**Kick-off: 96-well U-bottom microplate, non-sterile**

Diagnostic and teaching laboratories need a clear, single-use plate for dilution series and settling assays, read by eye. Sediment must gather at one point in each well, and a tip must reach nearly all the liquid. Plan for 2,000,000 a year at a factory cost of €0.30 or less each, before packing.

It must suit the equipment already in the laboratories:
- Footprint 127.76 × 85.48 mm, ±0.25, everything included. Instrument nests start at 128.3 × 86.1.
- Flange 2.41 ± 0.38 mm high, projecting at least 1.27. Overall height 14.35 ± 0.25.
- 8 × 12 wells at 9 mm pitch, A1 centred 14.38 and 11.24 mm from the edges.
- Body above the flange 122.5–124.5 × 80.5–82.3 mm, for loose lids.
- Stacks on its own kind and fits over the largest standard top, 124.5 × 82.3 mm. An empty plate lifts off with under 1 N.

In use:
- Each well holds at least 280 µl to the brim; users fill to 250 µl.
- Filled, it survives 1000 g in a centrifuge, standing on a flat carrier.
- It takes 26 N from gripper jaws and a 30 N thumb pressing on sealing film. Film needs a flat at least 0.5 mm wide round every well.
- Tips must not catch on the way in, and spills must not run into wells.
- Well undersides stay at least 1 mm clear of the bench and of a plate stacked below.
- Users can find the A1 corner at a glance.
- Empty mass 45 g or less; base flat within 0.5 mm.
- −20 to +60 °C; water, buffers, dilute bleach, brief ethanol.

We are a mid-sized labware maker with moulding, thermoforming, blow moulding, welding, printing and packing halls and our own toolroom. Outside firms supply resin, sheet, film, machined parts, rubber goods and irradiation.

---

**What the centrifuge asks**

Most of the outline is given. The load that shapes the rest is the spin. At 250 µl a well the plate carries 24 ml. If the plate itself weighs about 0.35 N, the filled weight is about 0.58 N, or 580 N at 1000 g. The plate stands on its flange, so everything between the long walls must span about 80 mm.

I can't prop the middle. A stacked plate drops over the deck of the one below, so any post that reaches the base plane would hit that deck first. The well field has to carry itself.

**One piece or two**

Thermoforming looks cheap. But each well has about 199 mm² of surface drawn from a 40 mm² mouth, a stretch of 5, so a 1.2 mm sheet thins to roughly 0.2 mm. It would also need a separate frame for an accurate footprint. A moulded tray in a moulded frame adds a second tool and a joint. The cost aim settles it: one injection moulding, with no assembly.

The same aim settles the material. Cyclic olefin is clear and resists more solvents, but costs several times as much per kilo. Polypropylene is hazy and about half as stiff. Medical crystal polystyrene is clear, stiff and cheap, and it bears water, dilute bleach and brief ethanol. Its tensile strength is 40 to 45 MPa and it is brittle, so corners matter.

**The well**

Nine millimetres of pitch must hold a bore, two cup walls and a gap. I take a 6.9 mm bore and 0.8 mm walls, which makes the cup 8.5 mm across at the deck and leaves 0.5 mm between neighbours. With 1.5° of draft the wall runs tangent into a spherical floor of 3.3 mm radius, 1 mm thick at its lowest point. At 9.45 mm deep the well holds about 296 µl: 19 in the lead-in, 205 in the tapered wall and 72 in the floor.

Depth is limited from below. The cup ends 3.9 mm above the base, and in a stack 2.1 mm above the rims beneath. A deeper well would eat into that second gap directly: at 10.3 mm it would be 1.25, and 0.25 mm of warp would use up the margin, where the flatness limit allows 0.5 on each plate.

Each mouth has a rim 0.3 mm proud of the deck, which holds back a spilled drop and carries the film. Tips need a lead-in, but a 45° chamfer 0.5 mm deep would open the mouth to 7.9 mm and leave only 0.25 mm of flat. I make it steep, from 7.1 to 6.9 mm over 0.5 mm of depth, and keep 0.65 mm.

**Spanning the skirt**

One column of eight wells carries 580 / 12 = 48 N. Each wall takes 24 N at 40 mm from the middle, and half the load sits 18 mm out, so the moment is 24.2 × 22 = 530 N·mm. Between two cups only the deck is left, 9 mm wide and 1.2 thick: 530 / 2.16 = 246 MPa. It would snap.

A thicker deck needs about 3.8 mm to come down to 25 MPa. That adds some 12 g, takes the plate past 45 g, and multiplies the cooling time. Webs between the cups do it with about 1 g. At 5.5 mm deep a web 1.0 mm thick still leaves about 51 MPa at its edge, and at 7.7 mm, where it runs out into the floors, 30. So I make it 1.5 mm thick. At 7.7 mm the section's second moment is then about 159 mm⁴ and the edge lies 6.1 mm from the neutral axis: 530 × 6.1 / 159 = 20 MPa.

So 84 deep webs run along the columns, the short way across the plate. Their lower edge is an arch of 6 mm radius that runs out into the cup floors and leaves the middle of each floor clear to look through. Along the rows the span is longer and carries less, so 66 links, 4.6 mm deep, join the cups of rows B to G and stop where the floors begin.

Beyond the outer rows there are no webs to pass the load to the skirt. Their roots have a 1.5 mm radius on the side facing the long wall, against 0.5 mm elsewhere. With only a few gussets most of the load would cross bare deck, and I estimate that the roots could reach 42 MPa where the foot can spread. So there are 22, one in every gap between columns beside rows A and H, 0.8 mm thick and 6.6 mm deep. Each ends in a crosspiece tied into two cups, so a gripper's push on the wall goes on into the grid.

**Skirt, foot and stack**

The skirt is 1.2 mm thick and leans in at 1.5°, from 124.4 × 82.1 mm at the flange to 123.8 × 81.5 at the deck, inside the lid range at both ends. The foot steps out 1.7 mm a side at the base, with a 1.1 mm wall. Inside it, 1.5 mm up, a shoulder lands on the deck below.

The foot wall alone would leave 0.9 mm of play a side, enough for the shoulder to slip off the deck's edge. Twelve small nubs close the opening to 124.7 × 82.5 mm. That gives 0.1 mm a side on the largest standard top and about 0.5 mm on the plate's own deck. Below a 0.6 mm land they taper back into the foot as a lead-in.

At the A1 corner the deck is stepped down 0.4 mm across a small triangle. The frosted deck shows it, and so does a fingertip.

**Moulding it**

The tool parts at the underside of the flange, the widest outline, so everything pulls straight. The moving half carries 96 polished pins and forms the outside. The plate shrinks onto the pins and leaves with them, and a stripper plate round them pushes on the deck, so no ejector marks the rims or floors. The fixed half forms cups and underside. There the webs and links also replace what would be the thinnest steel between pockets.

At 15 s a shot, two million plates take 8,300 hours from one cavity. That is nearly a whole year, so a second cavity is wise.

The gate sits at the middle of a long side, beside row A. The farthest corner is then 106 mm away in plan, against about 134 from an end. A cut gate leaves a stub, and the footprint allows no lumps, so the foot steps in 0.3 mm over a 7 mm bay. The stub stands 0.2 mm out of it. A pad behind the bay keeps the wall even.

Only resin and packing are bought. The order is mould, strip, trim the gate, cool flat, inspect, stack and bag.

**Check against the brief**

- Cost: not costed. One moulding, polystyrene and no assembly serve it, but resin, machine time, labour and the tool's share have to be added up against €0.30 before release.
- Footprint: met at 127.76 × 85.48 mm, with the gate stub 0.1 mm inside the edge. Moulded spread to be measured.
- Flange: met, 2.41 mm high, projecting 1.7 mm at the base and still 1.3 in the gate bay. Height: met, 14.35 mm.
- Well grid: met, centred at 9 mm pitch. Lid body: met above the 0.3 mm root radius at the flange.
- Stacking: fits at nominal sizes on its own kind and the largest top, but not shown with moulded spread: the opening is only 0.2 mm larger than that top, and the outline may vary by 0.25. On its own kind, a plate pushed fully sideways keeps barely 0.1 mm of flat deck under one shoulder. On the narrowest standard top, 80.5 mm, play grows to 1 mm a side and a sideways push can slip the shoulder off one edge. The nubs' play and the shoulder's width have to be set anew from the real spread. Lift-off takes the plate's weight, 0.35 N: met.
- Capacity: met, 296 µl. Sediment and draw-off: the spherical floor gives each well one low point; settling and the liquid left behind are to be tested.
- 1000 g: not met. My 20 MPa is nominal. Locally I reckon with 1.44 times as much, 29 MPa, but that is no sum for the thin floors on which the webs pull. On a slippery carrier without side walls the foot can spread, and what the outer roots then bear beside 22 gussets is still to be worked out. Past 40 MPa the plate can break and leave shards and spilt samples in the rotor. Webs and gussets need sizes that keep the worst spot well under 40 MPa on such a carrier too, then proof in a spin; over 9 g are free for this, but each adds 10 N to the load.
- Jaws at 26 N and thumb at 30 N: to be tested; I estimate 15 and 12 MPa.
- Film flat: met, 0.65 mm. Tip entry and spills: lead-in and raised rims provided, to be tested.
- Clearance: met on the bench, 3.9 mm. In a stack it is 2.1 at nominal sizes. With 0.5 mm of warp on each plate and 0.1 of moulded spread, 2.1 − 2 × 0.5 − 0.1 = 1.0 mm is left, exactly the limit, and the 0.1 is a guess: not shown. Deck and rims are each toleranced to 0.25, so the wells must get shallower, for which 16 µl are spare, or the plate flatter. An estimated 0.9 mm of sag in the spin leaves about 3 mm above the carrier.
- A1 corner: marked by the step, which is about 6 mm long but only 2 mm wide; whether users spot it at a glance is to be tested.
- Mass: met at 35 g. Cups 18.5 cm³, deck 5.6, skirt and foot 7, webs, gussets and roots about 2.4, at 1.05 g/cm³.
- Flatness: to be tested; the 1.5 mm webs cool more slowly than the 0.8 mm cup walls and can warp the plate.
- Temperature: met, the material serves from −20 to +60 °C. Liquids: water, buffers and dilute bleach met; ethanol on a stressed plate to be tested.

Some weak spots remain. Rows A and H have no links, so thin steel stays between their pockets, and their thick roots may sink. The webs are nearly twice as thick as the cup walls and may leave sinks there too. The toolroom has yet to work out whether that steel lasts, and first mouldings must show that sinks leave the film its flat. There are no row letters or column numbers. The round floor acts as a lens, so the plate suits the eye better than exact photometry.

Still open, and not yet in the model that follows:
- Strength in the spin, with webs and gussets of proven size: holds up release.
- Stacking fit and clearance with the real moulded spread: hold it up too.
- Cost, still to be added up against €0.30: holds it up as well.

design.py (build123d, millimetres) builds the pieces and their assembly, and ends with product, the parts list, where each made piece names the folder of its shop programs. Its other words: order: each copy with the way it comes from, and how far; yearly: how many are made in a year; spec: the ratings, loads, sizes and flows of such a product; tolerances: datums, sizes and fits that matter, by piece.

FILE: design.py
"""96-well U-bottom microplate: one moulding in clear polystyrene. Well A1 lies at the -x, -y corner."""
from math import cos, radians, sin, tan

from build123d import *


# Foot: ANSI/SLAS 1 (footprint) and 3 (short flange); it goes into an SBS nest
WIDTH, LENGTH, FOOT_R = 85.48, 127.76, 3.2
FLANGE_H, FOOT_WALL, LEDGE, LEDGE_R = 2.41, 1.1, 1.7, 0.5
SHOULDER_H = 1.5  # the shoulder that lands on the deck of the plate below
GATE_W, GATE_H, GATE_STUB = 4, 0.8, 0.2  # what is left of the gate, in the middle of the flange beside row A
BAY_W, BAY_DEPTH = 7, 0.3  # the foot steps in there, so that the stub stays inside the footprint

# Body: ANSI/SLAS 2 (height); it takes an SBS lid
HEIGHT = 14.35
WALL, BODY_R, EDGE_R = 1.2, 3, 0.3
DRAFT, RIB_DRAFT = 1.5, 0.6
MARK_LEG, MARK_DEPTH = 5, 0.4  # the deck's corner is stepped off at A1

# Wells: ANSI/SLAS 4, a centred grid that puts A1 14.38 and 11.24 from the edges; 0.3 ml each when full
ROWS, COLUMNS, PITCH = 8, 12, 9
BORE_D, WELL_DEPTH = 6.9, 9.45  # two warped plates in a stack still keep 1 mm between floors and rims
MOUTH_D, LEAD_IN = 7.1, 0.5  # a steep lead-in, which leaves the rim a flat 0.65 wide
CUP_WALL, CUP_FLOOR, ROOT_R = 0.8, 1, 0.5
HAUNCH_R, HAUNCH_X = 1.5, 2.6  # rows A and H hang on a wider root toward the skirt, which begins so far from their axes
RIM_H, RIM_DRAFT = 0.3, 10  # a sealing film sticks to the rims' flat tops

# Links join the cups both ways into one grid, which spans the skirt in a centrifuge
LINK_L, LINK_T = 4.6, 1
LINK_H, LINK_R = 4.6, 0.5  # along the inner rows they end where the floors begin
WEB_H, WEB_R, WEB_T = 7.7, 6, 1.5  # along the columns they are deep, thicker webs, whose arched edge runs out into the floors

# Gussets under the deck, in every gap between the columns, beside row A and beside row H
RIBS = [(i - COLUMNS / 2) * PITCH for i in range(1, COLUMNS)]
RIB_T, RIB_H, RIB_REACH = 0.8, 6.6, 6
TIE_L = 5.6  # the tie that leads a gusset's load on into the floors of two cups

# Nubs inside the flange centre the plate on a stack
TOP_W, TOP_L, STACK_PLAY = 82.3, 124.5, 0.1  # the largest SBS top goes between them
NUB_D, NUB_LAND, NUB_LEAD = 1.4, 0.6, 25  # below a short land they taper into the foot, as a lead-in
SIDE_NUBS, END_NUBS = (-40.5, -27, 27, 40.5), (-35, 35)

CUP_D = BORE_D + 2 * CUP_WALL
FLOOR_Z = HEIGHT - WELL_DEPTH
DECK_Z = HEIGHT - RIM_H
CEILING_Z = DECK_Z - WALL
BODY_W, BODY_L = WIDTH - 2 * LEDGE, LENGTH - 2 * LEDGE
LEAN = (DECK_Z - FLANGE_H) * tan(radians(DRAFT))
DECK_W, DECK_L = BODY_W - 2 * LEAN, BODY_L - 2 * LEAN


def levels(builder):
    """The level faces of a part, from the lowest up."""
    return builder.faces().filter_by(Plane.XY).sort_by(Axis.Z)


def u_shape(d, top, bottom):
    """A drafted wall, d across at the top, that runs tangent into a spherical floor."""
    a = radians(DRAFT)
    r = (d / 2 * cos(a) - (top - bottom) * sin(a)) / (1 - sin(a))
    tangent = (r * cos(a), bottom + r * (1 - sin(a)))
    with BuildPart() as u:
        with BuildSketch(Plane.XZ):
            with BuildLine():
                Polyline((0, bottom), (0, top), (d / 2, top), tangent)
                RadiusArc(tangent, (0, bottom), r)
            make_face()
        revolve(axis=Axis.Z)
    return u.part


def well_cup(root_r):
    """The outside of one well, with its rim and its root in the deck."""
    with BuildPart() as cup:
        add(u_shape(CUP_D, DECK_Z, FLOOR_Z - CUP_FLOOR))
        extrude(levels(cup)[-1], amount=RIM_H, taper=RIM_DRAFT)
        with BuildSketch(Plane.XY.offset(CEILING_Z)):
            Circle(CUP_D / 2 + root_r)
        extrude(amount=WALL / 2)
        fillet(levels(cup)[0].inner_wires()[0].edges(), root_r)
    return cup.part


def haunched_cup():
    """The outside of a well in an outer row, with the wider root toward +x."""
    with BuildPart() as cup:
        add(well_cup(HAUNCH_R))
        with BuildSketch(Plane.XY.offset(DECK_Z)):
            with Locations((HAUNCH_X, 0)):
                Rectangle(PITCH, 2 * PITCH, align=(Align.MIN, Align.CENTER))
        extrude(amount=-WALL - 2 * HAUNCH_R, taper=DRAFT, mode=Mode.INTERSECT)
        add(well_cup(ROOT_R))
    return cup.part


def well_bore():
    """The inside of one well, with the lead-in at its mouth."""
    with BuildPart() as bore:
        add(u_shape(BORE_D, HEIGHT - LEAD_IN, FLOOR_Z))
        with Locations((0, 0, HEIGHT - LEAD_IN / 2)):
            Cone(BORE_D / 2, MOUTH_D / 2, LEAD_IN)
    return bore.part


def arched_link(depth, radius, thickness):
    """The link between two cups, hanging from the origin down to the crown of its arched edge."""
    with BuildPart() as link:
        with BuildSketch():
            Rectangle(LINK_L, thickness)
        extrude(amount=-depth - radius, taper=RIB_DRAFT)
        with BuildSketch(Plane.XZ):
            with Locations((0, -depth - radius)):
                Circle(radius)
        extrude(amount=thickness, both=True, mode=Mode.SUBTRACT)
    return link.part


def stacking_nub():
    """One nub, hanging from the origin."""
    with BuildPart() as nub:
        with BuildSketch():
            Circle(NUB_D / 2)
        extrude(amount=-NUB_LAND, taper=DRAFT)
        extrude(levels(nub)[0], amount=SHOULDER_H - NUB_LAND, taper=NUB_LEAD)
    return nub.part


def gusset():
    """One rib, hanging from the origin and reaching toward -x, with a tie across its end."""
    with BuildPart() as rib:
        with BuildSketch():
            Rectangle(RIB_REACH, RIB_T, align=(Align.MAX, Align.CENTER))
        extrude(amount=-RIB_H, taper=RIB_DRAFT)
        with BuildSketch():
            with Locations((-RIB_REACH, 0)):
                Rectangle(LINK_T, TIE_L)
        extrude(amount=-RIB_H, taper=RIB_DRAFT)
    return rib.part


def make_plate():
    cup, outer_cup, bore, nub, rib = well_cup(ROOT_R), haunched_cup(), well_bore(), stacking_nub(), gusset()
    link, web = arched_link(LINK_H, LINK_R, LINK_T), arched_link(WEB_H, WEB_R, WEB_T)
    with BuildPart() as plate:
        # Flange and body
        with BuildSketch():
            RectangleRounded(WIDTH, LENGTH, FOOT_R)
        extrude(amount=FLANGE_H, taper=DRAFT)
        fillet(levels(plate)[-1].edges(), LEDGE_R)
        with BuildSketch(Plane.XY.offset(FLANGE_H)):
            RectangleRounded(BODY_W, BODY_L, BODY_R)
        extrude(amount=DECK_Z - FLANGE_H, taper=DRAFT)
        base, ledge, deck = levels(plate)
        fillet(deck.edges() + ledge.inner_wires()[0].edges(), EDGE_R)

        # Open underside and stacking recess
        with BuildSketch(Plane.XY.offset(SHOULDER_H)):
            RectangleRounded(BODY_W - 2 * WALL, BODY_L - 2 * WALL, BODY_R - WALL)
        extrude(amount=CEILING_Z - SHOULDER_H, taper=DRAFT, mode=Mode.SUBTRACT)
        fillet(levels(plate)[-2].edges(), EDGE_R)
        with BuildSketch():
            RectangleRounded(WIDTH - 2 * FOOT_WALL, LENGTH - 2 * FOOT_WALL, FOOT_R - FOOT_WALL)
        extrude(amount=SHOULDER_H, taper=DRAFT, mode=Mode.SUBTRACT)
        fillet(levels(plate)[1].outer_wire().edges(), EDGE_R)

        # Stacking nubs
        nub_x, nub_y = (size / 2 + STACK_PLAY + NUB_D / 2 for size in (TOP_W, TOP_L))
        for side in (-1, 1):
            with Locations([(side * nub_x, y, SHOULDER_H) for y in SIDE_NUBS] + [(x, side * nub_y, SHOULDER_H) for x in END_NUBS]):
                add(nub)

        # Gate bay: a pad that keeps the foot's wall even, the recess, and the stub in it
        with BuildSketch(Plane.XY.offset(SHOULDER_H)):
            with Locations((-WIDTH / 2 + FOOT_WALL, 0)):
                Rectangle(2 * BAY_DEPTH, BAY_W + 2 * FOOT_WALL)
        extrude(amount=-SHOULDER_H, taper=DRAFT)
        with BuildSketch():
            with Locations((-WIDTH / 2, 0)):
                Rectangle(2 * BAY_DEPTH, BAY_W)
        extrude(amount=FLANGE_H, taper=-DRAFT, mode=Mode.SUBTRACT)
        with BuildSketch():
            with Locations((-WIDTH / 2 + BAY_DEPTH, 0)):
                Rectangle(2 * GATE_STUB, GATE_W)
        extrude(amount=GATE_H, taper=DRAFT)

        # Gussets
        rib_x = DECK_W / 2 - WALL / 2
        with Locations([(rib_x, y, CEILING_Z) for y in RIBS]):
            add(rib)
        with Locations([(-rib_x, y, CEILING_Z) for y in RIBS]):
            add(rib, rotation=(0, 0, 180))

        # A1 mark
        with BuildSketch(Plane.XY.offset(DECK_Z)):
            with Locations((-BODY_W / 2, -BODY_L / 2)):
                RegularPolygon(MARK_LEG, 4)
        extrude(amount=-MARK_DEPTH, taper=RIM_DRAFT, mode=Mode.SUBTRACT)

        # Links and wells
        with Locations((0, 0, CEILING_Z)):
            with GridLocations(PITCH, PITCH, ROWS - 2, COLUMNS - 1):
                add(link, rotation=(0, 0, 90))
            with GridLocations(PITCH, PITCH, ROWS - 1, COLUMNS):
                add(web)
        with GridLocations(PITCH, PITCH, ROWS - 2, COLUMNS):
            add(cup)
        with PolarLocations((ROWS - 1) * PITCH / 2, 2):
            with GridLocations(PITCH, PITCH, 1, COLUMNS):
                add(outer_cup)
        with GridLocations(PITCH, PITCH, ROWS, COLUMNS):
            add(bore, mode=Mode.SUBTRACT)
    return plate.part


if __name__ == "__main__":
    assembly = Compound(children=[
        Location((0, 0, 0)) * make_plate(),  # Plate-1
    ])

GRIP = [BODY_W / 2 - LEAN / 2, 0, (FLANGE_H + DECK_Z) / 2]  # the middle of a long wall
END_GRIP = [0, BODY_L / 2 - LEAN / 2, GRIP[2]]
A1_X, A1_Y = -(ROWS - 1) * PITCH / 2, -(COLUMNS - 1) * PITCH / 2
EMPTY_N, FILLED_N, LID_N = 0.35, 0.58, 0.2  # weights: the plate, the plate with 0.25 ml a well, a lid
SQUEEZE_N, JAW_N, FILM_N = 15, 26, 30  # a usual grip, the hardest gripper, a thumb on a film
RCF = 1000
PEEL_N, PEEL_PEAK_N = 6, 14  # a film of 0.4 N/mm on the rims: 14 mm of land on average, 36 at the most

product = {
    "name": "96-well U-bottom microplate, non-sterile",
    "yearly": 2000000,
    "pieces": {"Plate": {"folder": "plate", "material": "PS medical", "finish": "clear"}},  # the deck is lightly frosted by the tool; one clear finish
    "order": [{"put": ["Plate-1"]}],
    "tolerances": {"Plate": {
        "datums": [[WIDTH / 2 - FOOT_WALL / 2, 0, 0], [WIDTH / 2, 0, 0.5], [0, -LENGTH / 2, 0.5]],
        "features": [
            {"at": [-WIDTH / 2, 3 * PITCH, 0.5], "place": 0.25},
            {"at": [0, LENGTH / 2, 0.5], "place": 0.25},
            {"at": [0, 0, DECK_Z], "place": 0.25, "ra": 1.6},  # the deck is frosted, the wells are polished
            {"at": [A1_X, A1_Y + (MOUTH_D + CUP_D) / 4, HEIGHT], "place": 0.25, "ra": 0.4},  # the rims' tops, polished in one plane for the film
            *[{"at": [s * A1_X, s * A1_Y, CEILING_Z], "size": [-0.1, 0.1], "position": 0.7, "ra": 0.05} for s in (1, -1)],
        ],
    }},
    "spec": {
        "size": [WIDTH, LENGTH, HEIGHT],
        "grams": 35,
        "rcf": RCF,
        "mates": [["Plate-1", "SBS plate"], ["Plate-1", "SBS top"], ["Plate-1", "wells 96"]],
        "wetted": ["Plate-1"],
        "meets": ["water", "ethanol", "bleach"],  # ethanol briefly and bleach diluted only
        "range_c": [-20, 60],
        "celsius": [-20, 60],
        "loads": [
            {"on": "Plate-1", "newtons": JAW_N, "way": [-1, 0, 0], "at": GRIP},  # a jaw beside row H, on a gusset
            {"on": "Plate-1", "newtons": JAW_N, "way": [1, 0, 0], "at": [-GRIP[0], *GRIP[1:]]},  # a jaw beside row A, on a gusset too
            {"on": "Plate-1", "newtons": JAW_N, "way": [0, -1, 0], "at": END_GRIP},  # a jaw on an end wall
            {"on": "Plate-1", "newtons": FILM_N, "way": [0, 0, -1], "at": [0, 0, DECK_Z]},  # a film is pressed on
            {"on": "Plate-1", "newtons": RCF * FILLED_N, "way": [0, 0, -1]},  # its filled weight in a centrifuge, spread over all wells
        ],
        "acts": [
            {"act": "plate grip", "mate": "gripper", "from": 0, "to": 0.1, "grip": "Plate-1", "at": GRIP,
             "by": ["jaw pads on the skirt"], "curve": [[0, 0], [0.1, SQUEEZE_N]], "source": "usual values"},
            {"act": "take off the stack", "mate": "SBS plate", "from": 0, "to": 5, "grip": "Plate-1", "at": GRIP, "hold": "bench",
             "by": ["weight"], "curve": [[0, 0], [0.2, EMPTY_N], [5, EMPTY_N]], "source": "worked"},
            {"act": "lift", "mate": "bench", "from": 0, "to": 30, "grip": "Plate-1", "at": GRIP,
             "by": ["weight"], "curve": [[0, 0], [0.2, EMPTY_N], [30, EMPTY_N]], "source": "worked"},
            {"act": "plate in nest", "mate": "SBS nest", "from": 0, "to": 5, "grip": "Plate-1", "at": GRIP, "hold": "bench",
             "by": ["the nest's corner spring on the flange"], "curve": [[0, 0], [2.6, 0], [3.5, 3], [4.9, 1.5], [5, 5]], "source": "usual values"},
            {"act": "pipette into a well", "mate": "tip 200", "from": 0, "to": WELL_DEPTH, "at": [A1_X, A1_Y, HEIGHT], "hold": "Plate-1",
             "by": ["the tip touching the floor"], "curve": [[0, 0], [WELL_DEPTH - 0.1, 0], [WELL_DEPTH, 0.5]], "source": "usual values"},
            {"act": "plate lid", "mate": "SBS lid", "from": 0, "to": 10, "at": [0, 0, HEIGHT], "hold": "Plate-1",
             "by": ["the lid's weight"], "curve": [[0, 0], [0.2, LID_N], [10, LID_N]], "source": "worked"},
            {"act": "seal peel", "mate": "sealing film", "from": 0, "to": 120, "at": [A1_X, A1_Y, HEIGHT], "hold": "Plate-1",
             "by": ["adhesive"], "curve": [[0, 0], [5, PEEL_PEAK_N], [12, PEEL_N], [112, PEEL_N], [120, 0]], "source": "worked"},
            {"act": "carry it filled", "mate": "bench", "from": 0, "to": 30, "grip": "Plate-1", "at": GRIP,
             "by": ["weight", "liquid in the wells"], "curve": [[0, 0], [0.2, FILLED_N], [30, FILLED_N]], "source": "worked"},
        ],
    },
}
